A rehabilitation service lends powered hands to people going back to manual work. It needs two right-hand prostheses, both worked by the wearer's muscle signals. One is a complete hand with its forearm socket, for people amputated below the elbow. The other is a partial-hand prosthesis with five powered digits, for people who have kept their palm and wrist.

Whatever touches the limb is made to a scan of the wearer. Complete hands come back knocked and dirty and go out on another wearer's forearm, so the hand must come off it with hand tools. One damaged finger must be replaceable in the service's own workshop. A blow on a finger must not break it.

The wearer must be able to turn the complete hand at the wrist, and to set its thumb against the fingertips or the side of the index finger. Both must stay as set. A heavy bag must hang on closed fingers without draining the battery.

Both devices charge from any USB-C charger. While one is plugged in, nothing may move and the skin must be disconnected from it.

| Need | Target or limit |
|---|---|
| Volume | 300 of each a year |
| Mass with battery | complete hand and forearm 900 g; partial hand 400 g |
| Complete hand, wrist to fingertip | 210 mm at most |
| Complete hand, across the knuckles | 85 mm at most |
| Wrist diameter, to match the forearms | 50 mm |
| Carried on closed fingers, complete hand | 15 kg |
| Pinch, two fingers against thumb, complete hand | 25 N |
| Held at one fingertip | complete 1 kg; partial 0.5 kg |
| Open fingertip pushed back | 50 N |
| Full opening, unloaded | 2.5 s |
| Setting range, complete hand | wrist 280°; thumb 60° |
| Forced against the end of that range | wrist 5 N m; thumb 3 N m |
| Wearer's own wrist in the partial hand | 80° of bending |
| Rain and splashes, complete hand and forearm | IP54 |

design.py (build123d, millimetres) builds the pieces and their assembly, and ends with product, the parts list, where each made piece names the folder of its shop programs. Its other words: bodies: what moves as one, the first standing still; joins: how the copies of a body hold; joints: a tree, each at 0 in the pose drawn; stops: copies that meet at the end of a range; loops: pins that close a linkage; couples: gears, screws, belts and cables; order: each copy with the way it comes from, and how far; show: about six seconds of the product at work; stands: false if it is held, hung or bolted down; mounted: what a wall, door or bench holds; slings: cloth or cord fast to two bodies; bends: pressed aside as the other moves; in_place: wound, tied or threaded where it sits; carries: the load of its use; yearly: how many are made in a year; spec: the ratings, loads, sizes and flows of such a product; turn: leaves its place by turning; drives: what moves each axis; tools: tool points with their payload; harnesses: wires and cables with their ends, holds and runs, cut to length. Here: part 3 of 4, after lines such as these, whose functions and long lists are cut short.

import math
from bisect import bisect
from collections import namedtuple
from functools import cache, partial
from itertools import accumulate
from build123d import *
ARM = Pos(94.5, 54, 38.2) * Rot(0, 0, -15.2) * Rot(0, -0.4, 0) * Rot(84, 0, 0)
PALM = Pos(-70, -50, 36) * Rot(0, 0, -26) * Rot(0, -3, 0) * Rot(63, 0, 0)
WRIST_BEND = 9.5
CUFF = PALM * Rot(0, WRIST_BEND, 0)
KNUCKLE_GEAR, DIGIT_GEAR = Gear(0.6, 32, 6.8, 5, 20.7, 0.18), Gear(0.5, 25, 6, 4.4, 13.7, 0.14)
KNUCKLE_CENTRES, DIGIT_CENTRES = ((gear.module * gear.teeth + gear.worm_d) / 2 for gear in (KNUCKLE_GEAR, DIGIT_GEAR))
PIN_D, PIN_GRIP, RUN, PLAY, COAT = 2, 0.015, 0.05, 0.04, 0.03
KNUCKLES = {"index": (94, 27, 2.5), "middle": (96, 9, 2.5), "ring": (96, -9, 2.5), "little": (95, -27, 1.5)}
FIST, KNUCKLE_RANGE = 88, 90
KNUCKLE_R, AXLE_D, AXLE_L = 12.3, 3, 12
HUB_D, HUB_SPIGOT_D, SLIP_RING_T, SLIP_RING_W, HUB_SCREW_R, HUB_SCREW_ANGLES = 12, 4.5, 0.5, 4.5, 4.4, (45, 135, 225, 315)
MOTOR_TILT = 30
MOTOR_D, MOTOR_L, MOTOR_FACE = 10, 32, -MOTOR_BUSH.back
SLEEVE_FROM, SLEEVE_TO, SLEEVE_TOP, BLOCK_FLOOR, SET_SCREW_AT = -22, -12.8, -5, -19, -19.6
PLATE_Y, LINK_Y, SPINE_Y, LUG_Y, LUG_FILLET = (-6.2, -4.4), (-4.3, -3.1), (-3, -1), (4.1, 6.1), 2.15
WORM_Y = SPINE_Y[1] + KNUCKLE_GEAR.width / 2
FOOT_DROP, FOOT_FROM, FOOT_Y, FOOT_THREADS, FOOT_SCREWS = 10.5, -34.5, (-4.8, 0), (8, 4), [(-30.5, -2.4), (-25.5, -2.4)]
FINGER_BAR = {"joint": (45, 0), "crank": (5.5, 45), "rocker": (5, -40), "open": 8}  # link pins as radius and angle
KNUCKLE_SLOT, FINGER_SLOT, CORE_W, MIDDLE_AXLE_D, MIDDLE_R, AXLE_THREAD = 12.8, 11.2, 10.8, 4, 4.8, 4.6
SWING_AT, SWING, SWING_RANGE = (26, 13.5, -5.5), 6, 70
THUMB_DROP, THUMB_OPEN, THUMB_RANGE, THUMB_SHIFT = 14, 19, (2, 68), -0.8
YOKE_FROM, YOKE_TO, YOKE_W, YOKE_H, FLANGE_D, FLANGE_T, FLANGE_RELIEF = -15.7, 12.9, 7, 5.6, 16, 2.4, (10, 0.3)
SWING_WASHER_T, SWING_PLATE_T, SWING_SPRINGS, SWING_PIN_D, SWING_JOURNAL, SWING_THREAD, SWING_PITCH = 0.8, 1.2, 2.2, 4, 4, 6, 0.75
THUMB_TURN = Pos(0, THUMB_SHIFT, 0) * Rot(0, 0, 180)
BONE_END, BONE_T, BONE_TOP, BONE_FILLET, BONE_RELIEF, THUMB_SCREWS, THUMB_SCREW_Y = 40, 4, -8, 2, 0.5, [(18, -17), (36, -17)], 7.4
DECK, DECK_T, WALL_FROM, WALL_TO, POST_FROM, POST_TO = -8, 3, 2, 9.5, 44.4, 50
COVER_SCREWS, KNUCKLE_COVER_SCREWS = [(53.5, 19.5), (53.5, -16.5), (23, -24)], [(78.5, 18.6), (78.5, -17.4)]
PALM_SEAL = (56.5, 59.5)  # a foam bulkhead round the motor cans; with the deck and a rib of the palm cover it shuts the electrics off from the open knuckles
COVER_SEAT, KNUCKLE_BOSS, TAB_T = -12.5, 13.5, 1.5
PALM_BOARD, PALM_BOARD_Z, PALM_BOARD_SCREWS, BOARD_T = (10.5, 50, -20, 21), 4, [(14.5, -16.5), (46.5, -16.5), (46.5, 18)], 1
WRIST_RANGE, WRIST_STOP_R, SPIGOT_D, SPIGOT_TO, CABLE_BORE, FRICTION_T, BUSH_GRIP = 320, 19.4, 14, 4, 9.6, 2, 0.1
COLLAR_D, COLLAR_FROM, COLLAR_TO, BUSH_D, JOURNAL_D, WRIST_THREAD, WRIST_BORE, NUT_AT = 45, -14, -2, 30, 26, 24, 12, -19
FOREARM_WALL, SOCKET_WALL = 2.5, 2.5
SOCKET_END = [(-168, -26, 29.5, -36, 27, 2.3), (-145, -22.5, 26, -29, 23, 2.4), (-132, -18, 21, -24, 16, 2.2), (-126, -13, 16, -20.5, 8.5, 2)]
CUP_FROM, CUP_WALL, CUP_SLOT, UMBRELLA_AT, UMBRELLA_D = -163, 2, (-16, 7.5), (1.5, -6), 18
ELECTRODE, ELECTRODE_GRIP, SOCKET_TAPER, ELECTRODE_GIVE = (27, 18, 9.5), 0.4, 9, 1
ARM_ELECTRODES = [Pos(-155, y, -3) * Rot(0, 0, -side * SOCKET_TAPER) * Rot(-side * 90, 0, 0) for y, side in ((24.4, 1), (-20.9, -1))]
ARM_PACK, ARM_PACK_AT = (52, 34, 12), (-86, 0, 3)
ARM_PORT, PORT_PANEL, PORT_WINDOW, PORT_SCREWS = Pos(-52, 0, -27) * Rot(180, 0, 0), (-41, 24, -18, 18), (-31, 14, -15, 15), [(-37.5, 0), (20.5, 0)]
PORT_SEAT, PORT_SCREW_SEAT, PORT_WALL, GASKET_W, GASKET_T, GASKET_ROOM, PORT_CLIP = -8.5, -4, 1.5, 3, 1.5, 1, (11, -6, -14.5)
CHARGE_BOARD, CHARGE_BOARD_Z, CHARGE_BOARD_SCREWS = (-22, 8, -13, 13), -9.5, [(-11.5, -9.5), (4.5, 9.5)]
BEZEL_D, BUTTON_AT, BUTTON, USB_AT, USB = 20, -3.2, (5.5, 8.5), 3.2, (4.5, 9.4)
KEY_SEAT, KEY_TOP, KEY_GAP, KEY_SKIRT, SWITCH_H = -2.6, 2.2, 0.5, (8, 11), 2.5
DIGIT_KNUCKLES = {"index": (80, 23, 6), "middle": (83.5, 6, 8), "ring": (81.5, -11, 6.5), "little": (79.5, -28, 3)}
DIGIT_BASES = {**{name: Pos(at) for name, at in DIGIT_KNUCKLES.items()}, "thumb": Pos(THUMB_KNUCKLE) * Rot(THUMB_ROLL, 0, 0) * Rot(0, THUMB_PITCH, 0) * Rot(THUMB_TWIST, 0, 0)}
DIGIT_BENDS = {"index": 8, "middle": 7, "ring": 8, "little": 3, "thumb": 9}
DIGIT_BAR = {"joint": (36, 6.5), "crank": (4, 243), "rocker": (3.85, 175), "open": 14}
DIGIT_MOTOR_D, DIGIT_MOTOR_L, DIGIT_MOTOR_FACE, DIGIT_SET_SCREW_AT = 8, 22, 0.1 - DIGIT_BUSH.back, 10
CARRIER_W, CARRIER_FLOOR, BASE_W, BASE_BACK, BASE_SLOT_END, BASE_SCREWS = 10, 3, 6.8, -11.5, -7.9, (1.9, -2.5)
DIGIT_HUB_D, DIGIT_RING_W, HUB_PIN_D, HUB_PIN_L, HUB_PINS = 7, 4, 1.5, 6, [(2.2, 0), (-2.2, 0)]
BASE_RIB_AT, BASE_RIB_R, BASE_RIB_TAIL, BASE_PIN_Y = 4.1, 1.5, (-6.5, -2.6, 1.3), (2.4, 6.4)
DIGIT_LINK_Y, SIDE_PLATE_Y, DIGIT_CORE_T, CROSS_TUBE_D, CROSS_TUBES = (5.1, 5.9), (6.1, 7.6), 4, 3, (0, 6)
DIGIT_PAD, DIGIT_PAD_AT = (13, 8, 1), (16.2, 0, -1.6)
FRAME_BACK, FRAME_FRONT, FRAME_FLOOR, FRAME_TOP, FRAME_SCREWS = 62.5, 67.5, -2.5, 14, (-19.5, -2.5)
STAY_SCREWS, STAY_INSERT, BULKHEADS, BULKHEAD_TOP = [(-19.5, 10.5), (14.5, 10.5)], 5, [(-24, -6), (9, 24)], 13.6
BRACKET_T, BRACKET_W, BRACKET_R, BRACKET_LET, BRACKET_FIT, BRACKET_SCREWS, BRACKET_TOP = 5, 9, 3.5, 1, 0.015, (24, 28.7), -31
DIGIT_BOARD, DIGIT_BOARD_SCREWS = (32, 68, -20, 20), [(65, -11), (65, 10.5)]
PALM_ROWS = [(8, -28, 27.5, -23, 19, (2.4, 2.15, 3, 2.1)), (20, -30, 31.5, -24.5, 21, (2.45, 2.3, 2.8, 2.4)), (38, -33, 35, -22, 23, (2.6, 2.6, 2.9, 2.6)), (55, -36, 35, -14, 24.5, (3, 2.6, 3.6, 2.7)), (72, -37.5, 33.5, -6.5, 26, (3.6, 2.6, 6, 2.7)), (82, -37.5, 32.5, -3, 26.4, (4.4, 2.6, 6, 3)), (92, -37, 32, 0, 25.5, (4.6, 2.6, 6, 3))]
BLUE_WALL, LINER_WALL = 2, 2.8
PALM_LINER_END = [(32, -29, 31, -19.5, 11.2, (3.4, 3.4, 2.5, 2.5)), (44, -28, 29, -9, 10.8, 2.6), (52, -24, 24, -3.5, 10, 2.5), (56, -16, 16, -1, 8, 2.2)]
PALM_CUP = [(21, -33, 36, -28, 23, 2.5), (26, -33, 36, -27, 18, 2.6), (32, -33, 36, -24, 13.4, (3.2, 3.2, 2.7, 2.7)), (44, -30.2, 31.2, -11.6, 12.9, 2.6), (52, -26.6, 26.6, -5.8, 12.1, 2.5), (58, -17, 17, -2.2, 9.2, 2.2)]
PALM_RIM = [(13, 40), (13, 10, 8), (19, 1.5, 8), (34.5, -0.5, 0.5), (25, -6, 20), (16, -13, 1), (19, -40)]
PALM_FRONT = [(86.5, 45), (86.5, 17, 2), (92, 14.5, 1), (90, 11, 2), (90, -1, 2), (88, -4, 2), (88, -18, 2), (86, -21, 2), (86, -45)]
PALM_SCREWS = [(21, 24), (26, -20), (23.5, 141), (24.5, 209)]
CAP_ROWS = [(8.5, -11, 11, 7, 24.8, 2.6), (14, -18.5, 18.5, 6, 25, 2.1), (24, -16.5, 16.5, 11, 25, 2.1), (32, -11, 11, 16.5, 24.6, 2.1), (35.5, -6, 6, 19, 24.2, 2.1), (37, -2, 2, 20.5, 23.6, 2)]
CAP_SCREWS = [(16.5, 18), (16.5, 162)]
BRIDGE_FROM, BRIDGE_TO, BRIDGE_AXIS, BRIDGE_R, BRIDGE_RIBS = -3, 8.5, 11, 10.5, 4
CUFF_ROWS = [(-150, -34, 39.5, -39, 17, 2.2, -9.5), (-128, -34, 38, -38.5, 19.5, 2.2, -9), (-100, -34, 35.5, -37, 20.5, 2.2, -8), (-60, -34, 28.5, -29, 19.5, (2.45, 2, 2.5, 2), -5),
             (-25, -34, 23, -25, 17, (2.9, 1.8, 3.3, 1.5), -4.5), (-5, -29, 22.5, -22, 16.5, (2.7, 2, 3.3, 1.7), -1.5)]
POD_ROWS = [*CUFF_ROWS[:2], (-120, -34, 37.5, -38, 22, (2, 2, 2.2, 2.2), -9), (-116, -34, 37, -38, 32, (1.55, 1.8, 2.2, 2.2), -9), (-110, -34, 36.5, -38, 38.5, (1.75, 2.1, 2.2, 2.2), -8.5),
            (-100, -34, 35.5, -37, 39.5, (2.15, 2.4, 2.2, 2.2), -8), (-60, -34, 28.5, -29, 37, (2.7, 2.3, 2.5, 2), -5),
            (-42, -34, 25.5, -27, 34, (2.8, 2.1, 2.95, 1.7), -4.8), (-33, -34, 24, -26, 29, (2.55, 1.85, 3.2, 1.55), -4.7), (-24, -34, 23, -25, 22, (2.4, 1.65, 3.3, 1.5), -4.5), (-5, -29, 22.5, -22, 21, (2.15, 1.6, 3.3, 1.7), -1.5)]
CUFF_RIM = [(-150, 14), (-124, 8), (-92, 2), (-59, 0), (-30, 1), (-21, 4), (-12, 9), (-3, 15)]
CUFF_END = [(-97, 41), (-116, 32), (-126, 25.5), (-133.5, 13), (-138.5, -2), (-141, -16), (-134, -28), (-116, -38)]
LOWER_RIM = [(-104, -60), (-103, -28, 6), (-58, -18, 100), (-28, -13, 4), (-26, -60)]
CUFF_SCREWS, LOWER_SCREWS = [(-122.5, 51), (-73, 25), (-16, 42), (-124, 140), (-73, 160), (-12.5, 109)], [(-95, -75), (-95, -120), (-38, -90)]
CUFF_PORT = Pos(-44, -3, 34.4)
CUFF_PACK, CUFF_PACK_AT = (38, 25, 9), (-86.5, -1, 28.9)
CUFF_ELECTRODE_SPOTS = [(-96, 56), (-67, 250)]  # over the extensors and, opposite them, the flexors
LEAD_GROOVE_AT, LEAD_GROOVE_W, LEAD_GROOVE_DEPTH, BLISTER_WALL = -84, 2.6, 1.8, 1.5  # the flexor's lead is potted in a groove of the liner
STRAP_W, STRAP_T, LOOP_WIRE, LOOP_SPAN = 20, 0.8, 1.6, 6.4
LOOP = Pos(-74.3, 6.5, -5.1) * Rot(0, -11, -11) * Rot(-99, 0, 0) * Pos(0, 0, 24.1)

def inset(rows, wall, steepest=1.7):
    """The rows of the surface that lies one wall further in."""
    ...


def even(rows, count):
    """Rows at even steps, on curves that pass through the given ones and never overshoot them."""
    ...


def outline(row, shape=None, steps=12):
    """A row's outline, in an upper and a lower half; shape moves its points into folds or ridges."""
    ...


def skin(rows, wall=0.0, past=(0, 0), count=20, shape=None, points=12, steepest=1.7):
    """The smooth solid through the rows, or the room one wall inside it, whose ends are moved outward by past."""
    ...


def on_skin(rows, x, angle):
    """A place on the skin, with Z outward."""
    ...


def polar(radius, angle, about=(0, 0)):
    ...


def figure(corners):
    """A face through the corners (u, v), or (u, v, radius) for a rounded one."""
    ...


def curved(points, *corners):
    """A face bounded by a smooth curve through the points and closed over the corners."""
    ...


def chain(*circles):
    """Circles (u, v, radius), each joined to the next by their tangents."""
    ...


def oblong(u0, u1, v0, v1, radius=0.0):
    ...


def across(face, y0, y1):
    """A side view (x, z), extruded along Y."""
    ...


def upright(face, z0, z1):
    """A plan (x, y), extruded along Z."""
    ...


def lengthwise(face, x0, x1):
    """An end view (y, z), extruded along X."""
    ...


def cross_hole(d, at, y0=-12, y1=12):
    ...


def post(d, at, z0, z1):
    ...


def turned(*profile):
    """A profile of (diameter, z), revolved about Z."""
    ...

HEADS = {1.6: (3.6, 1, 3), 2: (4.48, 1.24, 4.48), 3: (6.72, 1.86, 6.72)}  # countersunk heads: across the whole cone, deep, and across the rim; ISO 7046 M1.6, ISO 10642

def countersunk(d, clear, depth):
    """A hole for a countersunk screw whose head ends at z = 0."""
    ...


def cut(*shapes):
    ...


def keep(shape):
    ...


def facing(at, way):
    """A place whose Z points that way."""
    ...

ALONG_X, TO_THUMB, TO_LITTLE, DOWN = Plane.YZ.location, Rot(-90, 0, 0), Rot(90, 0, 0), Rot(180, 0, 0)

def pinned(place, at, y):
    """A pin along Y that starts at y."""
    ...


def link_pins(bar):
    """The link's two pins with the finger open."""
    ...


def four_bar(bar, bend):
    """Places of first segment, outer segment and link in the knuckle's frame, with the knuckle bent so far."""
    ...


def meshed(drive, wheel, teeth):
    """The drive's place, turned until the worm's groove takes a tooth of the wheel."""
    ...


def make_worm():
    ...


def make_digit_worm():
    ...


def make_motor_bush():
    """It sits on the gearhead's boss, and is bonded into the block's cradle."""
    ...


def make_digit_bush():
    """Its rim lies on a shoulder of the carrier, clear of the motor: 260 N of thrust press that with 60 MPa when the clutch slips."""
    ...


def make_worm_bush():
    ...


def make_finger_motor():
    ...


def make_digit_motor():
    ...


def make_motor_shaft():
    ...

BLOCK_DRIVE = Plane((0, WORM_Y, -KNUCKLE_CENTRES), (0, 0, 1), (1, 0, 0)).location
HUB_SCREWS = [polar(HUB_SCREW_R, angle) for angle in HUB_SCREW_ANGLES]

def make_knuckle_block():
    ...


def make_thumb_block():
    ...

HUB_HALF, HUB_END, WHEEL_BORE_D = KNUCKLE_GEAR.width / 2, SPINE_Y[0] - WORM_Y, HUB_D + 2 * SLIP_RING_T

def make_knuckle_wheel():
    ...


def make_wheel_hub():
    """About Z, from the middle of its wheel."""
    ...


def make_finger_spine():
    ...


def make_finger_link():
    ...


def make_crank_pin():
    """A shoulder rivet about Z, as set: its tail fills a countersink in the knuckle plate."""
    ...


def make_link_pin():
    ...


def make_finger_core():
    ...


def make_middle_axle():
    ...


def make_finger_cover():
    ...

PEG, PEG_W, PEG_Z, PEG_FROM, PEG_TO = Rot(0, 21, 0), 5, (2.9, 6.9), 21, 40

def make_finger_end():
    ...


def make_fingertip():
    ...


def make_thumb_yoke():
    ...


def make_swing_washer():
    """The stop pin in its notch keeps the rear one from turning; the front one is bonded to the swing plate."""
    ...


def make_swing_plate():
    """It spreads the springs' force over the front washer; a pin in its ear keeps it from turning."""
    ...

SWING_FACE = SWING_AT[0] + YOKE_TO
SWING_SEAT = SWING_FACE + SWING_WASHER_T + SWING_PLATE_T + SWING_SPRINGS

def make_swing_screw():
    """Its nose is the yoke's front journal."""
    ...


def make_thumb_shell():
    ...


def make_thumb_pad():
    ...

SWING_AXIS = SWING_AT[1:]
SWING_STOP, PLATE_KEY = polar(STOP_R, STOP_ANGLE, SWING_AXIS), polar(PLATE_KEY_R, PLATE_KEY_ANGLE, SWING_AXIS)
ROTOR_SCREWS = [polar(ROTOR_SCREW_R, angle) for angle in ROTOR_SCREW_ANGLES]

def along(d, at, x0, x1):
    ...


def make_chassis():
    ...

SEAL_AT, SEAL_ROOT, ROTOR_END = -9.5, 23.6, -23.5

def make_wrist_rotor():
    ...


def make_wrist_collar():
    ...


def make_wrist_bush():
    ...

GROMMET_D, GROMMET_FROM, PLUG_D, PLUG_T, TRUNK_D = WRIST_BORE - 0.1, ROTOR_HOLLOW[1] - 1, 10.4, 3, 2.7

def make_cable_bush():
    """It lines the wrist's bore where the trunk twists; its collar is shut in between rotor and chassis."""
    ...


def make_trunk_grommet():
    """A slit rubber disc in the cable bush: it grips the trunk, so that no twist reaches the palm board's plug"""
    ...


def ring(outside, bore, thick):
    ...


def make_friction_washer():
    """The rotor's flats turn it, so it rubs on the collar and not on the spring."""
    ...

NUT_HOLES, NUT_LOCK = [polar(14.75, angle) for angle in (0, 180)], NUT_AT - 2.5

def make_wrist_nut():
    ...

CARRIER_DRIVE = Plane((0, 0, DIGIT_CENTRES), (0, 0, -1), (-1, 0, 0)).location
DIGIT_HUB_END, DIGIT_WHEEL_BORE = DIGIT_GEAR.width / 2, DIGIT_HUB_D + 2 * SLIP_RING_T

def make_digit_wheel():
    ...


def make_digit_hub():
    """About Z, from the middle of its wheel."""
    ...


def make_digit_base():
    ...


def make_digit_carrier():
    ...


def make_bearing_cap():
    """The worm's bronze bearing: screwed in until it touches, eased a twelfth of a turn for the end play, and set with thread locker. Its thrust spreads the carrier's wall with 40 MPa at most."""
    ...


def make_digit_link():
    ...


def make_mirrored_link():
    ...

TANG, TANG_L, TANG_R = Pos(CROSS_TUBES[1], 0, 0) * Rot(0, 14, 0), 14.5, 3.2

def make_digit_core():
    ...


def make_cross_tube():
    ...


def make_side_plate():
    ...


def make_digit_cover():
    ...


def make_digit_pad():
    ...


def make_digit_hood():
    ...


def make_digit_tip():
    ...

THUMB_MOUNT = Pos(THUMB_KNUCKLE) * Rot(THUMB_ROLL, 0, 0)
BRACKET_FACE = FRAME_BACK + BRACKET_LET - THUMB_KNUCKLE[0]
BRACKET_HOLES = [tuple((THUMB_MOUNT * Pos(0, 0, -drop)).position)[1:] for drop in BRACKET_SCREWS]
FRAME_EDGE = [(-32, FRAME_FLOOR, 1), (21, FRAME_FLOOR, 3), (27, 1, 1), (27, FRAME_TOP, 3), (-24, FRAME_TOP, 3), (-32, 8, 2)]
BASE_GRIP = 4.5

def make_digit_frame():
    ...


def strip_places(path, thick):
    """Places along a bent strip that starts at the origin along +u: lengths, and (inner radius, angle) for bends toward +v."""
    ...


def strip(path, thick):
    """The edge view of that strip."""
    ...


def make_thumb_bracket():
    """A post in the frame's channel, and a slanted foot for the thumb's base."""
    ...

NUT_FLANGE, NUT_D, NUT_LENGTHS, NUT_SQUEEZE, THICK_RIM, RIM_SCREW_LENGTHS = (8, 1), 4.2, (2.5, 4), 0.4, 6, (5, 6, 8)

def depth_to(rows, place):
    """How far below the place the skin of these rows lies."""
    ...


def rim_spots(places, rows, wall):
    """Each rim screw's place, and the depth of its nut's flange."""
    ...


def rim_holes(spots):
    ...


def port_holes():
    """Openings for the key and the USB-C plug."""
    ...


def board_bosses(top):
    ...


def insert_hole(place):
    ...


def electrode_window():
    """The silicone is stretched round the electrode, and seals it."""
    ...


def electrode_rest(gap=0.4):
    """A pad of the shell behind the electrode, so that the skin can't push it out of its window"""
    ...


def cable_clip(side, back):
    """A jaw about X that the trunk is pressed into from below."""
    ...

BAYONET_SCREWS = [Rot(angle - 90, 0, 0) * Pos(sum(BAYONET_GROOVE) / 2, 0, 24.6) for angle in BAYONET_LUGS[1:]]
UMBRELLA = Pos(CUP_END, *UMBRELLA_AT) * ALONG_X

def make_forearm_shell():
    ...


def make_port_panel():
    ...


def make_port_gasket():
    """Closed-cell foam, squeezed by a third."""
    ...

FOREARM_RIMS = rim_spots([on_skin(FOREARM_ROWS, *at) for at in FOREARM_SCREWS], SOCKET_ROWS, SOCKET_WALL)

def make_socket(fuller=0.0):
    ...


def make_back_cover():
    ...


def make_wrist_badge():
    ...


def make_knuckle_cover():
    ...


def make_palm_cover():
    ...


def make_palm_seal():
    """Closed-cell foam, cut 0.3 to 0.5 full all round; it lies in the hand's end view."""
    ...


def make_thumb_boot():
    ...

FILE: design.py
# ---- Blue skin

@cache
def palm_skin(wall=0.0):
    return skin(PALM_ROWS, wall, past=(wall / 4, wall / 4), count=16)


CAP_SEAT, FRAME_SEAT, PALM_CUP_FROM = 1.8, FRAME_FLOOR - 3, 29


def cap_boss(place, more):
    """An upright boss whose top is square to the screw."""
    x, y, z = (place * Pos(0, 0, -CAP_SEAT - 0.8)).position
    return post(4.8 + more, (x, y), z - 6, z + 6) - place * post(30, (0, 0), -CAP_SEAT, 12)


def make_palm_shell():
    middle = (FRAME_BACK + FRAME_FRONT) / 2
    cap_screws = [on_skin(CAP_ROWS, *at) for at in CAP_SCREWS]
    with BuildPart() as shell:
        add(palm_skin())
        cradles = [upright(oblong(FRAME_BACK - 3, FRAME_FRONT - 1, side * 22, side * 45), -20, 30) for side in (1, -1)]  # they take the frame's ends
        bulkheads = [upright(oblong(PALM_LINER_END[-1][0] - 1, FRAME_BACK, *span), -20, BULKHEAD_TOP) for span in BULKHEADS]
        cup = skin(PALM_CUP, count=14).fuse(*bulkheads) - liner_skin(-0.1) - along(100, (0, 0), 0, PALM_CUP_FROM)
        cut(palm_skin(BLUE_WALL).cut(upright(oblong(middle - 5, middle + 5, -25, 3), -20, FRAME_FLOOR), *cradles) - cup)
        cut(THUMB_MOUNT * across(oblong(BRACKET_FACE - BRACKET_T - 0.3, 9, BRACKET_TOP - 0.3, 0), -BRACKET_W / 2 - 1, BRACKET_W / 2 + 0.3))
        cut(*[along(3.5, at, FRAME_BACK - STAY_INSERT - 0.6, FRAME_BACK + 1) for at in STAY_SCREWS])
        cut(lengthwise(Pos(0, 0.25) * Face(figure(FRAME_EDGE).outer_wire().offset_2d(0.25)), FRAME_BACK, FRAME_FRONT))
        cut(*[lengthwise(chain(*[(y, z + dz, 2.4) for dz in BASE_SCREWS]), FRAME_BACK - 3.5, FRAME_BACK + 1) for x, y, z in (DIGIT_KNUCKLES["index"], DIGIT_KNUCKLES["little"])])
        cut(across(figure([*PALM_RIM, (0, -40), (0, 40)]), -50, 50), upright(figure([*PALM_FRONT, (100, -45), (100, 45)]), -20, 40))
        cut(across(figure([(middle + 4.5, -20), (middle + 4.5, -1), (80, 5.5, 6), (90, 12), (100, 12), (100, -20)]), -50, 50))
        cut(THUMB_MOUNT * upright(oblong(-16, 20, -5.5, 7.2, 2), -24, 0), upright(oblong(19.5, 31, -10, 10, 3), 10, 40), upright(oblong(5, 22, -4, 4), 10, 40))
        cut(DIGIT_BASES["index"] * cross_hole(4.8, link_pins(DIGIT_BAR)[0], 0, BASE_PIN_Y[1] + 0.2))
        cut(*[cross_hole(32.4, (x, z), y - 5.3, y + 5.3) & upright(oblong(0, 110, -50, 50), z + 8, 40) for x, y, z in DIGIT_KNUCKLES.values()])
        add([cap_boss(place, 0) - palm_skin(1.2) for place in cap_screws], clean=False)
        add(Pos(PALM_CLIP) * DOWN * cable_clip(4.8, 2), clean=False)
        cut(*[place * post(3, (0, 0), -9, 0) for place in cap_screws])
        rim_holes(PALM_RIMS)
        cut(*[Pos(middle, y, FRAME_SEAT) * DOWN * hole for y in FRAME_SCREWS for hole in (countersunk(3, 3.2, 4), post(6.82, (0, 0), 1, 9))])
    return shell.part


def make_wrist_cap():
    with BuildPart() as cap:
        add(skin(CAP_ROWS, count=18))
        cut(palm_skin(), across(oblong(5, 29, 10, 22.8), -5, 5))
        for place in [on_skin(CAP_ROWS, *at) for at in CAP_SCREWS]:
            cut(place * countersunk(2, 2.2, 4), cap_boss(place, 0.3))
    return cap.part


COWL_ROWS = [(-26, -11, 11, -6, 21, 3), (-12, -9, 9, -6, 17.8, 3.4), (-3, -7.9, 7.9, -6, 17.6, 4.5), (4.5, -7.7, 7.7, -6, 17.6, 5)]


def make_thumb_cowl():
    base = DIGIT_BASES["thumb"]
    with BuildPart() as cowl:
        add(skin(COWL_ROWS, count=8))
        cut(across(figure([(-30, -9), (-14, -9), (-11, 3, 3), (4.4, 8, 3), (4.4, 20), (9, 20), (9, -10), (-30, -10)]), -15, 15))
        cut(cross_hole(32.6, (0, 0), -5.4, 5.4), across(oblong(-30, 6, -9, 12), -6.4, 6.4), base.inverse() * palm_skin())
    return cowl.part


def make_bridge():
    pitch = (BRIDGE_TO - BRIDGE_FROM) / BRIDGE_RIBS
    ribs = [corner for k in range(BRIDGE_RIBS) for corner in ((BRIDGE_FROM + k * pitch, BRIDGE_R), (BRIDGE_FROM + (k + 0.5) * pitch, BRIDGE_R + 1.4, 0.9))]
    with BuildPart() as bridge:
        with BuildSketch(Plane.XY.offset(BRIDGE_AXIS)):
            add(figure([*ribs, (BRIDGE_TO, BRIDGE_R), (BRIDGE_TO, BRIDGE_R - 1), (BRIDGE_FROM, BRIDGE_R - 1)]))
        revolve(axis=Axis((0, 0, BRIDGE_AXIS), (1, 0, 0)), revolution_arc=180)
        cut(liner_skin(0), Rot(0, WRIST_BEND, 0) * along(60, (0, 10), -20, POD_ROWS[-1][0]))
    return bridge.part


LINER_ROWS = [*inset(CUFF_ROWS, BLUE_WALL + 0.1), *inset(PALM_ROWS, BLUE_WALL + 0.1)[:2], *PALM_LINER_END]


@cache
def liner_skin(wall):
    """One skin from the cuff, round the bend of the wrist, to the end of the palm."""
    rows = inset(LINER_ROWS, wall)
    rows = [(rows[0][0] - wall, *rows[0][1:]), *rows[1:-1], (rows[-1][0] - wall, *rows[-1][1:])]
    return Solid.make_loft([Rot(0, WRIST_BEND * min(max((10 - r[0]) / 20, 0), 1), 0) * outline(r) for r in even(rows, 54)])


def make_liner(fuller=0.0):
    cuff = Rot(0, WRIST_BEND, 0)
    with BuildPart() as liner:
        add(liner_skin(-fuller))
        cut(liner_skin(LINER_WALL + fuller), cuff * upright(curved([(x - 3.5, y * 1.05) for x, y in CUFF_END], (-170, -45), (-170, 45)), -50, 50))
        cut(cuff * across(figure([(-160, 11), (-113, 0, 2), (-113, -50), (-160, -50)]), -50, 50))
        cut(cuff * across(figure([(-120, 1.6), (-100, -3.5, 40), (-45, -6), (-27, -7.5, 0.5), (-58, -14, 90), (-120, -29)]), 0, 50))
        cut(across(figure([(-32, -40), (-22, -11, 20), (-14.5, 0.5, 8), (-6, 8.5, 8), (9, 8, 6), (9, -40)]), -50, 50))
        cut(*[cuff * place * electrode_window() for place in CUFF_ELECTRODES])
        cut(*[place * post(NUT_D, (0, 0), -10, 0) for place in [*(cuff * p for p, depth in CUFF_RIMS + LOWER_RIMS), *(p for p, depth in PALM_RIMS)]])
        cut(cuff * anchor_room(-4, 0))
        cut(cuff * lengthwise(oblong(-40, -11, -40, 9), LEAD_GROOVE_AT - LEAD_GROOVE_W / 2, LEAD_GROOVE_AT + LEAD_GROOVE_W / 2) - liner_skin(LEAD_GROOVE_DEPTH))
    return liner.part


CUFF_RIMS, LOWER_RIMS, PALM_RIMS = (rim_spots([on_skin(rows, *at) for at in spots], LINER_ROWS, LINER_WALL) for rows, spots in ((POD_ROWS, CUFF_SCREWS), (CUFF_ROWS, LOWER_SCREWS), (PALM_ROWS, PALM_SCREWS)))
CUFF_ELECTRODES = [on_skin(CUFF_ROWS, *at) * Pos(0, 0, -6.5) for at in CUFF_ELECTRODE_SPOTS]
BEZEL_TILT = Rot(0, 13, 0)
# The trunk is tied in the pod and clipped in the palm shell; a loop between the two pays out through the bridge as the wrist bends
TRUNK_TIE, PALM_CLIP = (-43, 13.5, 21), (14.5, 0, 20.4)


def make_cuff_shell():
    x, y, z = CUFF_PACK_AT
    with BuildPart() as shell:
        add(skin(POD_ROWS, count=40))
        pads = [place * post(8, (0, 0), -depth, -0.5) for place, flange in CUFF_RIMS if (depth := depth_to(LINER_ROWS, place)) > BLUE_WALL + 1]
        tie_bridge = Pos(TRUNK_TIE) * (across(oblong(-3, 3, TRUNK_D / 2, 16), -1.2, 1.2) - across(oblong(-1.5, 1.5, 2.8, 4.2), -2, 2))
        room = skin(POD_ROWS, BLUE_WALL, past=(1, 1), count=40).cut(tie_bridge, *pads, *[place * electrode_rest() for place in CUFF_ELECTRODES], *[CUFF_PORT * boss for boss in board_bosses(9)], upright(oblong(x - 16, x + 16, y - 6, y + 6), z + CUFF_PACK[2] / 2, 50))
        cut(room, across(curved(CUFF_RIM, (0, -60), (-155, -60)), -60, 60), upright(curved(CUFF_END, (-160, -45), (-160, 45)), -50, 50))
        cut(CUFF_PORT * BEZEL_TILT * turned((0, -5), (BEZEL_D - 2.3, -5), (BEZEL_D - 2.3, -1.2), (BEZEL_D + 0.2, -1.2), (BEZEL_D + 0.2, 4), (0, 4)))
        cut(anchor_room(-STRAP_BEND - STRAP_T, 3))
        rim_holes(CUFF_RIMS)
        cut(*[insert_hole(CUFF_PORT * Pos(*at, CHARGE_BOARD_Z + BOARD_T) * DOWN) for at in CHARGE_BOARD_SCREWS])
    return shell.part


def blister(wall):
    """The room for the flexor's electrode and the bend of its lead, or the cover round it"""
    x, y = (size / 2 + 0.4 + wall for size in ELECTRODE[:2])
    room = upright(oblong(-x - 4.6, x, -y, y, 3.4 + wall), 0, ELECTRODE[2] + 0.3 + wall)
    return room.fillet(2.6 + wall, room.edges().group_by(Axis.Z)[-1])

def make_lower_shell():
    with BuildPart() as shell:
        add(skin(CUFF_ROWS, count=16))
        bed = across(chain((0, 0, STRAP_BED), (STRAP_TAIL + 1, 0, STRAP_BED)), -STRAP_W, STRAP_W)  # the strap's bed
        window = across(oblong(-13, STRAP_TAIL + 0.5, -30, -12), -STRAP_W / 2 - 0.3, STRAP_W / 2 + 0.3)
        add(STRAP_SEAT * across(oblong(-12.5, STRAP_TAIL, -26, -12.5), -STRAP_W / 2, STRAP_W / 2), clean=False)
        cut(STRAP_SEAT * (window - bed))
        keep(across(figure(LOWER_RIM), -60, 60))
        add(CUFF_ELECTRODES[1] * blister(BLISTER_WALL), clean=False)
        cut(skin(CUFF_ROWS, BLUE_WALL, past=(1, 1), count=16), CUFF_ELECTRODES[1] * blister(0))
        rim_holes(LOWER_RIMS)
    return shell.part


def key_skirt():
    return oblong(-KEY_SKIRT[0] / 2, KEY_SKIRT[0] / 2, -KEY_SKIRT[1] / 2, KEY_SKIRT[1] / 2, 3.5)


def make_bezel():
    with BuildPart() as bezel:
        with BuildSketch(Plane(BEZEL_TILT * Plane.XZ.location)):
            add(figure([(0, -3.2), (BEZEL_D / 2 - 1.25, -3.2), (BEZEL_D / 2 - 1.25, -1.2), (BEZEL_D / 2, -1.2), (BEZEL_D / 2, -0.2), (BEZEL_D / 2 - 3.5, 0.9, 20), (0, 0.9)]))
        revolve(axis=BEZEL_TILT.z_axis)
        add(Pos(BUTTON_AT, 0, 0) * upright(key_skirt(), KEY_SEAT, -1))
        cut(*port_holes(), upright(oblong(-12, 12, -12, 12), -9, KEY_SEAT))
        cut(Pos(USB_AT, 0, 0) * upright(oblong(-3.5, 3.5, -6.5, 6.5, 1.5), 0.2, 5))  # a flat for the USB-C overmould, 12.35 x 6.5, so that the plug seats
    return bezel.part


def make_key():
    """A rubber key that floats in its opening on a thin skirt, whose bonded rim seals it; the plunger rests KEY_GAP above the switch."""
    with BuildPart() as key:
        with BuildSketch(Plane.XY.offset(KEY_TOP)):
            RectangleRounded(*BUTTON, BUTTON[0] / 2 - 0.2)
        extrude(amount=KEY_SEAT + 1 - KEY_TOP)
        fillet(key.edges().group_by(Axis.Z)[-1], 0.6)
        add(post(3, (0, 0), CHARGE_BOARD_Z + BOARD_T + SWITCH_H + KEY_GAP, 0))
        add(upright(key_skirt(), KEY_SEAT - 0.8, KEY_SEAT))
    return key.part


# Both straps lie doubled round the loop. The anchor's two tails are sewn together and held by a rim screw. The other strap's
# inner tail is bonded to the lower shell; its outer tail is pulled tight and laid back on it with hook-and-loop tape.
STRAP_BEND, STRAP_GAP, EYE_ANGLE = 0.9, 0.05, 35
EYE_COS, EYE_SIN = polar(1, EYE_ANGLE)
EYE_SIDE = ((2 * STRAP_BEND + STRAP_T) * EYE_COS - STRAP_T - STRAP_GAP) / EYE_SIN
EYE, EYE_L = [(STRAP_BEND, -EYE_ANGLE), EYE_SIDE, (STRAP_BEND, 180 + EYE_ANGLE)], EYE_SIDE * EYE_COS + (2 * STRAP_BEND + STRAP_T) * EYE_SIN
ANCHOR_TAIL, ANCHOR_HOLE, ANCHOR_HOLE_D, ANCHOR_CORNER = 23, (8.6, 0.5), 6.6, 5.5
STRAP_TAIL, STRAP_R, STRAP_ARC = 12, 21.5, 52
STRAP_BED = STRAP_R - STRAP_T - STRAP_GAP
ANCHOR_PATH, STRAP_PATH = [ANCHOR_TAIL - EYE_L, *EYE, ANCHOR_TAIL], [STRAP_TAIL, (STRAP_BED, -STRAP_ARC), 1, *EYE, 1 + EYE_L, (STRAP_R, STRAP_ARC), STRAP_TAIL]
ANCHOR_EYE, STRAP_EYE = [LOOP * Rot(0, 0, turn) * Pos(-LOOP_SPAN / 2, 0, 0) * Rot(0, 180 - dip, 0) for turn, dip in ((90, 35), (-90, 14))]
STRAP_SEAT = STRAP_EYE * Pos(1 + EYE_L, 0, STRAP_R - STRAP_BEND) * Rot(0, -STRAP_ARC, 0)


def hung(eye, path):
    """The place of a strap whose eye lies round the wire."""
    end = list(strip_places(path, STRAP_T))[path.index(EYE[-1])][-1]
    return eye * Pos(0, 0, -STRAP_BEND - STRAP_T) * TO_LITTLE * end.inverse() * TO_THUMB


ANCHOR, STRAP = hung(ANCHOR_EYE, ANCHOR_PATH), hung(STRAP_EYE, STRAP_PATH)


def anchor_room(z0, z1):
    return ANCHOR_EYE * upright(oblong(0, ANCHOR_TAIL + 1, -STRAP_W / 2 - 0.5, STRAP_W / 2 + 0.5), z0, z1)


def anchor_end():
    """The hole and the clipped corners of a tail"""
    corners = [figure([(-1, side * (STRAP_W / 2 - ANCHOR_CORNER - 1)), (ANCHOR_CORNER + 1, side * (STRAP_W / 2 + 1)), (-1, side * (STRAP_W / 2 + 1))]) for side in (1, -1)]
    return [post(ANCHOR_HOLE_D, ANCHOR_HOLE, -1, 3), *(upright(corner, -1, 3) for corner in corners)]


def make_anchor_strap():
    with BuildPart() as strap:
        add(across(strip(ANCHOR_PATH, STRAP_T), -STRAP_W / 2, STRAP_W / 2))
        cut(*anchor_end())
    return strap.part


def make_strap():
    with BuildPart() as strap:
        add(across(strip(STRAP_PATH, STRAP_T), -STRAP_W / 2, STRAP_W / 2))
    return strap.part


LOOP_L, LOOP_R, LOOP_END = STRAP_W + 5.5, 2.5, 0.4


def make_strap_loop():
    x, y = LOOP_L / 2, LOOP_SPAN / 2
    with BuildPart() as loop:
        with BuildLine():
            FilletPolyline((LOOP_END, -y), (x, -y), (x, y), (-x, y), (-x, -y), (-LOOP_END, -y), radius=LOOP_R)
        with BuildSketch(Plane((LOOP_END, -y, 0), z_dir=(1, 0, 0))):
            Circle(LOOP_WIRE / 2)
        sweep()
    return loop.part


# ---- Boards, bare

BOARD_R = 2
PALM_INLET, PALM_SOCKETS = (18, 0), [*((40.5, 15.5 - 10 * k) for k in range(4)), (33, -9)]
DIGIT_INLET, DIGIT_SOCKETS = (36.5, 0), [(58.4, 16), (58.4, 0.4), (58.4, -5.8), (58.4, -16), (59.2, 1)]
CHARGE_OUTLET, CHARGE_SOCKETS = (-4.5, 0), [(-18.4, 0), (-18.4, -8.4), (-18.4, 8.4)]
TRUNK_NETS, PACK_NETS = ("VBAT", "VBAT", "GND", "GND", "+3V3", "EMG1", "EMG2", "CHG"), ("PACK", "PACK", "NTC", "GND", "GND")


def motor_nets(k):
    return f"M{k}A", f"M{k}B", "+3V3", "GND", f"H{k}A", f"H{k}B"


def electrode_nets(k):
    """Supply, signal and return, on the skin's side of the charge board's relays."""
    return "SKIN_3V3", f"SKIN{k}", "SKIN_0V"


def bare_board(size, screws):
    with BuildPart() as board:
        with BuildSketch():
            add(oblong(*size, BOARD_R))
            with Locations(*screws):
                Circle(1.1, mode=Mode.SUBTRACT)
        extrude(amount=BOARD_T)
    return board.part


def make_palm_board():
    return bare_board(PALM_BOARD, PALM_BOARD_SCREWS)


def make_digit_board():
    return bare_board(DIGIT_BOARD, DIGIT_BOARD_SCREWS)


def make_charge_board():
    return bare_board(CHARGE_BOARD, CHARGE_BOARD_SCREWS)


# ---- Bought parts

def socket_head(profile, key, top, depth):
    with BuildPart() as screw:
        add(turned(*profile))
        with BuildSketch(Plane.XY.offset(top)):
            RegularPolygon(key / 2, 6, major_radius=False)
        extrude(amount=-depth, mode=Mode.SUBTRACT)
    return screw.part


def flat_screw(d, length):
    cone, deep, rim = HEADS[d]
    return socket_head([(0, 0), (rim, 0), *[(rim, (rim - cone) / 2)] * (rim < cone), (d, -deep), (d, -length), (0, -length)], 0.65 * d, 0, 0.45 * d)


def cap_screw(d, length):
    head, key = {2: (3.8, 1.5), 2.5: (4.5, 2)}[d]  # ISO 4762
    return socket_head([(0, d), (head, d), (head, 0), (d, 0), (d, -length), (0, -length)], key, d, 0.55 * d)


def pan_screw(d, length):
    return socket_head([(0, 0.8 * d), (1.2 * d, 0.8 * d), (2 * d, 0.36 * d), (2 * d, 0), (d, 0), (d, -length), (0, -length)], 0.6 * d, 0.8 * d, 0.45 * d)


def set_screw(d, length):
    return socket_head([(0, 0), (d, 0), (d, 0.24 - length), (0.75 * d, -length), (0, -length)], 0.45 * d, 0, 0.4 * d)


def dowel(d, length):
    with BuildPart() as pin:
        Cylinder((d + PIN_GRIP) / 2, length, align=(Align.CENTER, Align.CENTER, Align.MIN))
        chamfer(pin.edges().filter_by(GeomType.CIRCLE), d / 10)
    return pin.part


def insert(length, d=2):
    with BuildPart() as bush:
        add(turned((d, 0), (d + 1, 0), (d + 1, -length), (d, -length)))
    return bush.part


def rim_nut(length, flange=NUT_FLANGE[0]):
    with BuildPart() as nut:
        add(turned((3, length), (NUT_D, length), (NUT_D, 0), (flange, 0), (flange - 1, -NUT_FLANGE[1]), (3, -NUT_FLANGE[1])))
    return nut.part


def pack(size):
    with BuildPart() as cells:
        Box(*size)
        fillet(cells.edges().filter_by(Axis.X), 2.5)
    return cells.part


def make_electrode():
    with BuildPart() as electrode:
        with BuildSketch():
            RectangleRounded(*ELECTRODE[:2], 3)
        extrude(amount=ELECTRODE[2])
        chamfer(electrode.edges().group_by(Axis.Z)[-1], 2)
        fillet(electrode.edges().group_by(Axis.Z)[0], 0.8)
        with BuildSketch():
            with GridLocations(9, 0, 3, 1):
                RectangleRounded(4.5, 12, 1)
        extrude(amount=-0.4)
    return electrode.part


# ---- Places

TILT = Rot(0, MOTOR_TILT, 0)
knuckles = [ARM * Pos(at) for at in KNUCKLES.values()]
firsts, outers, links = ([k * place for k in knuckles] for place in four_bar(FINGER_BAR, FIST))
yoke = ARM * Pos(SWING_AT) * Rot(SWING, 0, 0) * Pos(0, 0, -THUMB_DROP)
thumb = yoke * Rot(0, THUMB_OPEN, 0)
blocks = [*(k * TILT for k in knuckles), thumb * THUMB_TURN]
wheels = [place * Pos(0, WORM_Y, 0) for place in (*firsts, yoke * THUMB_TURN)]
bases = [PALM * place for place in DIGIT_BASES.values()]
carriers, ends, rods = zip(*([base * place for place in four_bar(DIGIT_BAR, bend)] for base, bend in zip(bases, DIGIT_BENDS.values())))
drives = [*(b * BLOCK_DRIVE for b in blocks), *(c * CARRIER_DRIVE for c in carriers)]
worms = [*(meshed(d, w, KNUCKLE_GEAR.teeth) for d, w in zip(drives, wheels)), *(meshed(d, b, DIGIT_GEAR.teeth) for d, b in zip(drives[5:], bases))]
wrist, swing_axis = ARM * ALONG_X, ARM * Pos(0, *SWING_AXIS) * ALONG_X
ports, bracket = [ARM * ARM_PORT, CUFF * CUFF_PORT], PALM * THUMB_MOUNT
electrodes = [*(ARM * place for place in ARM_ELECTRODES), *(CUFF * place for place in CUFF_ELECTRODES)]
rims = [(frame * place, depth) for frame, spots in ((ARM, FOREARM_RIMS), (CUFF, CUFF_RIMS + LOWER_RIMS), (PALM, PALM_RIMS)) for place, depth in spots]
rim_lengths = [max(size for size in RIM_SCREW_LENGTHS if size < depth + NUT_FLANGE[1] + 0.01) for place, depth in rims]
rim_screws = {size: [place for (place, depth), length in zip(rims, rim_lengths) if length == size] for size in RIM_SCREW_LENGTHS}
cap_screws = [PALM * on_skin(CAP_ROWS, *at) for at in CAP_SCREWS]


if __name__ == "__main__":
    knuckle_block, finger_motor, motor_shaft, motor_bush, worm = make_knuckle_block(), make_finger_motor(), make_motor_shaft(), make_motor_bush(), make_worm()
    worm_bush, knuckle_wheel, wheel_hub, finger_spine, finger_link = make_worm_bush(), make_knuckle_wheel(), make_wheel_hub(), make_finger_spine(), make_finger_link()
    slip_ring, swing_washer, digit_worm = ring(WHEEL_BORE_D + 0.04, HUB_D - 0.04, SLIP_RING_W), make_swing_washer(), make_digit_worm()
    digit_ring, hub_pin = ring(DIGIT_WHEEL_BORE + 0.04, DIGIT_HUB_D - 0.04, DIGIT_RING_W), ring(HUB_PIN_D + 0.04, HUB_PIN_D / 2, HUB_PIN_L)
    crank_pin, link_pin, digit_hub, digit_bush = make_crank_pin(), make_link_pin(), make_digit_hub(), make_digit_bush()
    finger_core, middle_axle, finger_cover, finger_end, fingertip = make_finger_core(), make_middle_axle(), make_finger_cover(), make_finger_end(), make_fingertip()
    digit_base, digit_wheel, digit_carrier, digit_motor, bearing_cap = make_digit_base(), make_digit_wheel(), make_digit_carrier(), make_digit_motor(), make_bearing_cap()
    digit_link, mirrored_link, digit_core, cross_tube, side_plate, digit_cover = make_digit_link(), make_mirrored_link(), make_digit_core(), make_cross_tube(), make_side_plate(), make_digit_cover()
    digit_pad, digit_hood, digit_tip, charge_board, key, electrode = make_digit_pad(), make_digit_hood(), make_digit_tip(), make_charge_board(), make_key(), make_electrode()
    flat_screw, cap_screw, pan_screw, set_screw, dowel, insert, rim_nut = (cache(part) for part in (flat_screw, cap_screw, pan_screw, set_screw, dowel, insert, rim_nut))
    sides = (TO_THUMB, TO_LITTLE)
    assembly = Compound(children=[
        ARM * make_forearm_shell(),  # Forearm shell-1
        ARM * make_socket(),  # Socket-1
        ARM * Pos(SOCKET_END[-1][0] - SOCKET_WALL + NUT_SQUEEZE, *UMBRELLA_AT) * ALONG_X * rim_nut(SOCKET_WALL - NUT_SQUEEZE, UMBRELLA_D),  # Umbrella nut-1
        ARM * UMBRELLA * flat_screw(3, 6),  # Umbrella screw-1
        ARM * make_port_panel(),  # Port panel-1
        ports[0] * Pos(0, 0, PORT_SEAT - (GASKET_ROOM + GASKET_T) / 2) * make_port_gasket(),  # Port gasket-1
        *[ports[0] * Pos(*at, PORT_SEAT) * insert(4) for at in PORT_SCREWS],  # Port insert
        *[ports[0] * Pos(*at, PORT_SCREW_SEAT) * pan_screw(2, 8) for at in PORT_SCREWS],  # Port screw
        *[ARM * place * flat_screw(2, 8) for place in BAYONET_SCREWS],  # Collar screw
        ARM * Pos(ARM_PACK_AT) * pack(ARM_PACK),  # Arm battery-1
        wrist * make_wrist_collar(),  # Wrist collar-1
        wrist * make_wrist_bush(),  # Wrist bush-1
        wrist * make_wrist_rotor(),  # Wrist rotor-1
        wrist * Pos(0, 0, SEAL_AT) * Solid.make_torus(12.5, 0.75),  # Wrist seal-1
        wrist * Pos(0, WRIST_STOP_R, WALL_FROM - 6.1) * dowel(3, 6),  # Wrist stop pin-1
        wrist * Pos(0, 0, COLLAR_FROM - FRICTION_T) * make_friction_washer(),  # Friction washer-1
        wrist * Pos(0, 0, NUT_AT) * ring(34, 27.5, COLLAR_FROM - FRICTION_T - NUT_AT),  # Wave spring-1
        wrist * make_wrist_nut(),  # Wrist nut-1
        wrist * Pos(0, WRIST_THREAD / 2 + 3.99, NUT_LOCK) * TO_THUMB * set_screw(2, 4),  # Nut set screw-1
        wrist * make_cable_bush(),  # Cable bush-1
        wrist * Pos(0, 0, GROMMET_FROM) * make_trunk_grommet(),  # Trunk grommet-1
        ARM * make_chassis(),  # Chassis-1
        *[wrist * Pos(*at, WALL_TO) * flat_screw(3, 12) for at in ROTOR_SCREWS],  # Rotor screw
        *[place * knuckle_block for place in blocks[:4]],  # Knuckle block
        blocks[4] * make_thumb_block(),  # Thumb block-1
        *[ARM * Pos(x + dx, y + dy, DECK - DECK_T) * DOWN * flat_screw(2, 6) for x, y, z in list(KNUCKLES.values())[:3] for dx, dy in FOOT_SCREWS],  # Foot screw
        *[ARM * Pos(*KNUCKLES["little"][:2]) * Pos(*at, DECK - DECK_T) * DOWN * flat_screw(2, 5) for at in FOOT_SCREWS],  # Short foot screw
        *[place * finger_motor for place in drives[:5]],  # Finger motor
        *[place * motor_shaft for place in worms[:5]],  # Finger motor shaft
        *[place * Pos(SET_SCREW_AT, WORM_Y, MOTOR_D / 2 - KNUCKLE_CENTRES + 2.99) * set_screw(2, 3) for place in blocks],  # Motor set screw
        *[place * motor_bush for place in drives[:5]],  # Motor bush
        *[place * digit_bush for place in drives[5:]],  # Digit bush
        *[place * worm for place in worms[:5]],  # Worm
        *[place * digit_worm for place in worms[5:]],  # Digit worm
        *[place * worm_bush for place in drives[:5]],  # Worm bush
        *[place * knuckle_wheel for place in wheels],  # Knuckle wheel
        *[pinned(place, (0, 0), 0) * wheel_hub for place in wheels],  # Wheel hub
        *[pinned(place, (0, 0), -SLIP_RING_W / 2) * slip_ring for place in wheels],  # Tolerance ring
        *[place * Pos(x, SPINE_Y[0], z) * TO_LITTLE * flat_screw(1.6, 6) for place in firsts for x, z in HUB_SCREWS],  # Wheel screw
        *[pinned(yoke, at, YOKE_W / 2) * flat_screw(1.6, 6) for at in HUB_SCREWS],  # Yoke screw
        *[pinned(place, (0, 0), (PLATE_Y[0] + LUG_Y[1] - AXLE_L) / 2) * dowel(AXLE_D, AXLE_L) for place in blocks],  # Knuckle axle
        *[pinned(place, link_pins(FINGER_BAR)[0], 0) * crank_pin for place in knuckles],  # Crank pin
        *[place * finger_spine for place in firsts],  # Finger spine
        *[place * finger_link for place in links],  # Finger link
        *[place * finger_core for place in outers],  # Finger core
        *[pinned(place, polar(*FINGER_BAR["rocker"]), -CORE_W / 2) * link_pin for place in outers],  # Link pin
        *[pinned(place, FINGER_BAR["joint"], 0) * middle_axle for place in firsts],  # Middle axle
        *[place * Pos(FINGER_BAR["joint"][0], 0, 0) * side * Pos(0, 0, 7.1) * flat_screw(2, 5) for place in firsts for side in sides],  # Axle screw
        *[place * finger_cover for place in firsts],  # Finger cover
        *[place * finger_end for place in outers],  # Finger end
        *[place * PEG * fingertip for place in outers],  # Fingertip
        yoke * make_thumb_yoke(),  # Thumb yoke-1
        swing_axis * make_swing_screw(),  # Swing screw-1
        swing_axis * Pos(0, 0, SWING_SEAT - SWING_SPRINGS) * ring(12, 4.2, SWING_SPRINGS),  # Swing spring-1
        *[swing_axis * Pos(0, 0, x) * swing_washer for x in (WALL_TO, SWING_FACE)],  # Swing washer
        swing_axis * Pos(0, 0, SWING_FACE + SWING_WASHER_T) * make_swing_plate(),  # Swing plate-1
        wrist * Pos(*PLATE_KEY, SWING_FACE + SWING_WASHER_T) * dowel(2, 10),  # Plate pin-1
        swing_axis * Pos(0, 0, WALL_TO + SWING_WASHER_T + SWING_JOURNAL - 12) * dowel(SWING_PIN_D, 12),  # Swing pin-1
        wrist * Pos(*SWING_STOP, WALL_TO + SWING_WASHER_T + FLANGE_T - 10) * dowel(3, 10),  # Swing stop pin-1
        thumb * make_thumb_shell(),  # Thumb shell-1
        thumb * make_thumb_pad(),  # Thumb pad-1
        *[pinned(thumb, at, THUMB_SCREW_Y) * flat_screw(2, 5) for at in THUMB_SCREWS],  # Thumb screw
        ARM * make_thumb_boot(),  # Thumb boot-1
        ARM * Pos(0, 0, PALM_BOARD_Z) * make_palm_board(),  # Palm board-1
        wrist * Pos(0, 0, PALM_SEAL[0]) * make_palm_seal(),  # Palm seal-1
        ARM * make_back_cover(),  # Back cover-1
        ARM * make_wrist_badge(),  # Wrist badge-1
        ARM * make_knuckle_cover(),  # Knuckle cover-1
        ARM * make_palm_cover(),  # Palm cover-1
        *[ARM * Pos(*at, COVER_SEAT) * DOWN * pan_screw(2, 8) for at in COVER_SCREWS],  # Cover screw
        *[ARM * Pos(*at, KNUCKLE_BOSS - TAB_T) * DOWN * pan_screw(2, 5) for at in KNUCKLE_COVER_SCREWS],  # Knuckle cover screw
        *[ARM * Pos(*at, z) * DOWN * insert(4) for z, spots in ((DECK, COVER_SCREWS), (KNUCKLE_BOSS, KNUCKLE_COVER_SCREWS)) for at in spots],  # Insert
        *[port * Pos(*at, CHARGE_BOARD_Z + BOARD_T) * DOWN * insert(4) for port in ports for at in CHARGE_BOARD_SCREWS],  # Insert
        *[port * Pos(0, 0, CHARGE_BOARD_Z) * charge_board for port in ports],  # Charge board
        *[port * Pos(BUTTON_AT, 0, 0) * key for port in ports],  # Key
        *[ARM * Pos(*at, PALM_BOARD_Z + BOARD_T) * pan_screw(2, 5) for at in PALM_BOARD_SCREWS],  # Board screw
        *[port * Pos(*at, CHARGE_BOARD_Z) * DOWN * pan_screw(2, 5) for port in ports for at in CHARGE_BOARD_SCREWS],  # Board screw
        *[PALM * Pos(*at, FRAME_TOP + BOARD_T) * pan_screw(2, 4) for at in DIGIT_BOARD_SCREWS],  # Short board screw
        *[place * electrode for place in electrodes],  # Electrode
        *[place * Pos(0, 0, -depth) * rim_nut(NUT_LENGTHS[0]) for place, depth in rims if depth <= THICK_RIM],  # Rim nut
        *[place * Pos(0, 0, -depth) * rim_nut(NUT_LENGTHS[1]) for place, depth in rims if depth > THICK_RIM],  # Long rim nut
        *[place * flat_screw(3, 5) for place in rim_screws[5]],  # Rim screw M3x5
        *[place * flat_screw(3, 6) for place in rim_screws[6]],  # Rim screw M3x6
        *[place * flat_screw(3, 8) for place in rim_screws[8]],  # Rim screw M3x8
        CUFF * make_cuff_shell(),  # Cuff shell-1
        CUFF * make_lower_shell(),  # Lower shell-1
        ports[1] * make_bezel(),  # Bezel-1
        CUFF * Pos(CUFF_PACK_AT) * pack(CUFF_PACK),  # Cuff battery-1
        CUFF * ANCHOR * make_anchor_strap(),  # Anchor strap-1
        CUFF * STRAP * make_strap(),  # Strap-1
        CUFF * LOOP * make_strap_loop(),  # Strap loop-1
        PALM * make_liner(),  # Liner-1
        PALM * make_bridge(),  # Bridge-1
        PALM * make_palm_shell(),  # Palm shell-1
        PALM * make_wrist_cap(),  # Wrist cap-1
        *[place * Pos(0, 0, -CAP_SEAT) * insert(3) for place in cap_screws],  # Cap insert
        *[place * flat_screw(2, 5) for place in cap_screws],  # Cap screw
        bases[4] * make_thumb_cowl(),  # Thumb cowl-1
        PALM * make_digit_frame(),  # Digit frame-1
        *[PALM * Pos((FRAME_BACK + FRAME_FRONT) / 2, y, FRAME_SEAT) * DOWN * flat_screw(3, 8) for y in FRAME_SCREWS],  # Frame screw
        bracket * make_thumb_bracket(),  # Thumb bracket-1
        *[PALM * Pos(FRAME_FRONT, *at) * ALONG_X * cap_screw(2.5, 8) for at in BRACKET_HOLES],  # Bracket screw
        *[PALM * Pos(FRAME_FRONT, *at) * ALONG_X * cap_screw(2.5, 10) for at in STAY_SCREWS],  # Stay screw
        *[PALM * Pos(FRAME_BACK, *at) * ALONG_X * insert(STAY_INSERT, 2.5) for at in STAY_SCREWS],  # Stay insert
        *[place * facing((BASE_BACK - BASE_GRIP, 0, z), (-1, 0, 0)) * cap_screw(2, 8) for place in bases for z in BASE_SCREWS],  # Base screw
        PALM * Pos(0, 0, FRAME_TOP) * make_digit_board(),  # Digit board-1
        *[place * digit_base for place in bases],  # Digit base
        *[place * digit_wheel for place in bases],  # Digit wheel
        *[pinned(place, (0, 0), -5) * dowel(2, 10) for place in bases],  # Digit axle
        *[pinned(place, link_pins(DIGIT_BAR)[0], y) * dowel(2, 4) for place in bases for y in (BASE_PIN_Y[0], -BASE_PIN_Y[1])],  # Base pin
        *[pinned(place, (0, 0), 0) * digit_hub for place in bases],  # Digit hub
        *[pinned(place, (0, 0), -DIGIT_RING_W / 2) * digit_ring for place in bases],  # Digit tolerance ring
        *[pinned(place, at, -HUB_PIN_L / 2) * hub_pin for place in bases for at in HUB_PINS],  # Hub pin
        *[place * digit_carrier for place in carriers],  # Digit carrier
        *[place * digit_motor for place in drives[5:]],  # Digit motor
        *[place * motor_shaft for place in worms[5:]],  # Digit motor shaft
        *[place * bearing_cap for place in drives[5:]],  # Bearing cap
        *[place * Pos(DIGIT_SET_SCREW_AT, 0, DIGIT_CENTRES - DIGIT_MOTOR_D / 2 - 1.99) * DOWN * set_screw(2, 2) for place in carriers],  # Digit set screw
        *[place * Pos(0, DIGIT_LINK_Y[0], 0) * digit_link for place in rods],  # Digit link
        *[place * Pos(0, -DIGIT_LINK_Y[0], 0) * mirrored_link for place in rods],  # Mirrored link
        *[pinned(place, polar(*DIGIT_BAR["rocker"]), -6) * dowel(2, 12) for place in ends],  # Rocker pin
        *[place * digit_cover for place in carriers],  # Digit cover
        *[place * Pos(DIGIT_PAD_AT) * digit_pad for place in carriers],  # Digit pad
        *[place * digit_core for place in ends],  # Digit core
        *[pinned(place, (x, 0), 0) * cross_tube for place in ends for x in CROSS_TUBES],  # Cross tube
        *[place * Rot(turn, 0, 0) * side_plate for place in ends for turn in (0, 180)],  # Side plate
        *[place * Pos(x, 0, 0) * side * Pos(0, 0, SIDE_PLATE_Y[1]) * flat_screw(1.6, 4) for place in ends for side in sides for x in CROSS_TUBES],  # Plate screw
        *[place * digit_hood for place in ends],  # Digit hood
        *[place * TANG * digit_tip for place in ends[:2]],  # Touch tip
        *[place * TANG * digit_tip for place in ends[2:]],  # Digit tip
    ])


# ---- The product

X, Y, Z = (1, 0, 0), (0, 1, 0), (0, 0, 1)
BACK, LITTLE, UNDER = (-1, 0, 0), (0, -1, 0), (0, 0, -1)
BLACK, BLUE = [*KNUCKLES, "thumb"], [f"blue {name}" for name in DIGIT_BASES]


def at(place, *point):
    return list((place * Pos(*point or (0, 0, 0))).position)


def way(place, direction):
    return list(((place * Pos(direction)).position - place.position).normalized())


def nth(k, *names, each=1):
    """The copies of these pieces in the k-th digit."""
    return [f"{name}-{(k - 1) * each + i + 1}" for name in names for i in range(each)]


def some(name, *numbers):
    return [f"{name}-{k}" for k in numbers]


def put(copies, place=None, direction=Z, travel=30):
    step = {"put": [copies] if isinstance(copies, str) else copies}
    return step if place is None else {**step, "from": way(place, direction), "travel": travel}


def steer(copy, *moves):
    """A way in of several moves, told from the copy's place outward."""
    return {"put": [copy], "path": [[v * far for v in way(place, direction)] for place, direction, far in moves]}


def group(name, *steps):
    return {"group": name, "steps": list(steps)}


def made(material, finish, *names, **more):
    return {name: {"folder": name.lower().replace(" ", "_"), "material": material, "finish": finish, **more} for name in names}


def bought(what, *names, **more):
    return {name: {"bought": what, **more} for name in names}


def dowels(d, length, *names):
    return bought(f"hardened and ground stainless dowel pin {d + PIN_GRIP:g}x{length}, 50 HRC", *names, finish=STEEL, material="stainless steel 420", grams=round(0.0061 * d * d * length, 2))


def thread(male, d, pitch, z0, z1, place=Location()):
    return [{"male": male, "d": d, "pitch": pitch, "from": at(place, 0, 0, z0), "to": at(place, 0, 0, z1)}]


def sleeve_nuts(length, name):
    return bought(f"flanged sleeve nut M3x{length:g}, stainless", name, finish=STEEL, material="stainless steel 304", grams=0.45, threads=thread(False, 3, 0.5, length, -NUT_FLANGE[1]))


def numbered(names):
    return [f"{name}-{names[:k].count(name)}" for k, name in enumerate(names, 1)]


RIM_SCREW_COPIES = numbered([f"Rim screw M3x{length}" for length in rim_lengths])
RIM_NUT_COPIES = numbered(["Long rim nut" if depth > THICK_RIM else "Rim nut" for place, depth in rims])


def rim_steps(first, last):
    """Each rim screw goes in along its own axis."""
    return [put(RIM_SCREW_COPIES[k], rims[k][0], Z, 12) for k in range(first - 1, last)]


def nut_steps(first, last):
    return [put(RIM_NUT_COPIES[k], rims[k][0], UNDER, 7) for k in range(first - 1, last)]

def motor_group(n, kind, bush, k):
    return group(f"drive {n}", put(nth(k, kind, f"{kind} shaft")), put(f"{bush}-{k}", drives[n - 1], Z, 14), put(WORMS[n - 1], drives[n - 1], Z, 14))


def block_steps(k, block):
    return [put(block), put(f"Worm bush-{k}", drives[k - 1], UNDER, 50), motor_group(k, "Finger motor", "Motor bush", k), put(f"@drive {k}", drives[k - 1], UNDER, 50), put(f"Motor set screw-{k}", blocks[k - 1], Z, 20)]


def clutch_steps(k, screws):
    wheel = wheels[k - 1]
    return [group(f"clutch {k}", put(f"Wheel hub-{k}"), put(f"Tolerance ring-{k}", wheel, Y, 8), put(f"Knuckle wheel-{k}", wheel, Y, 8)), put(f"@clutch {k}", wheel, Y, 14), put(screws, wheel, LITTLE, 12)]


def finger_steps(k):
    block, first, outer = blocks[k - 1], firsts[k - 1], outers[k - 1]
    return [*block_steps(k, f"Knuckle block-{k}"), steer(f"Crank pin-{k}", (block, Y, 3), (block, Z, 20)), steer(f"Finger link-{k}", (first, Y, 1.5), (first, Z, 30)),
            group(f"spine {k}", put(f"Finger spine-{k}"), *clutch_steps(k, nth(k, "Wheel screw", each=4))), put(f"@spine {k}", block, (0.2, 0, 1), 50),
            put(f"Knuckle axle-{k}", block, LITTLE, 14), put(f"Finger core-{k}", outer, X, 20), put(f"Link pin-{k}", outer, Y, 14), put(f"Middle axle-{k}", outer, Y, 14), put(f"Finger cover-{k}", first, Z),
            put(f"Axle screw-{2 * k - 1}", first, Y, 8), put(f"Axle screw-{2 * k}", first, LITTLE, 8), put(f"Finger end-{k}", outer, (1, 0, -0.02), 22), put(f"Fingertip-{k}", outer * PEG, X, 22)]


def foot_steps(k):
    return [steer(screw, (ARM, UNDER, 6.5), (ARM, X, FOOT_SCREWS[1][0] + 0.1 - x), (ARM, UNDER, 6), (ARM, X, 8), (ARM, LITTLE, 75)) for screw, (x, y) in zip(FOOT_SCREW_COPIES[2 * k - 2:], FOOT_SCREWS)]


def stay_steps():
    """The screws are brought up between the knuckles; the key reaches them from the front, over the shut fingers."""
    return [steer(screw, (PALM, X, 14), (PALM, Y, 0.25), (PALM, UNDER, 22), (PALM, LITTLE, 60)) for screw in some("Stay screw", 1, 2)]
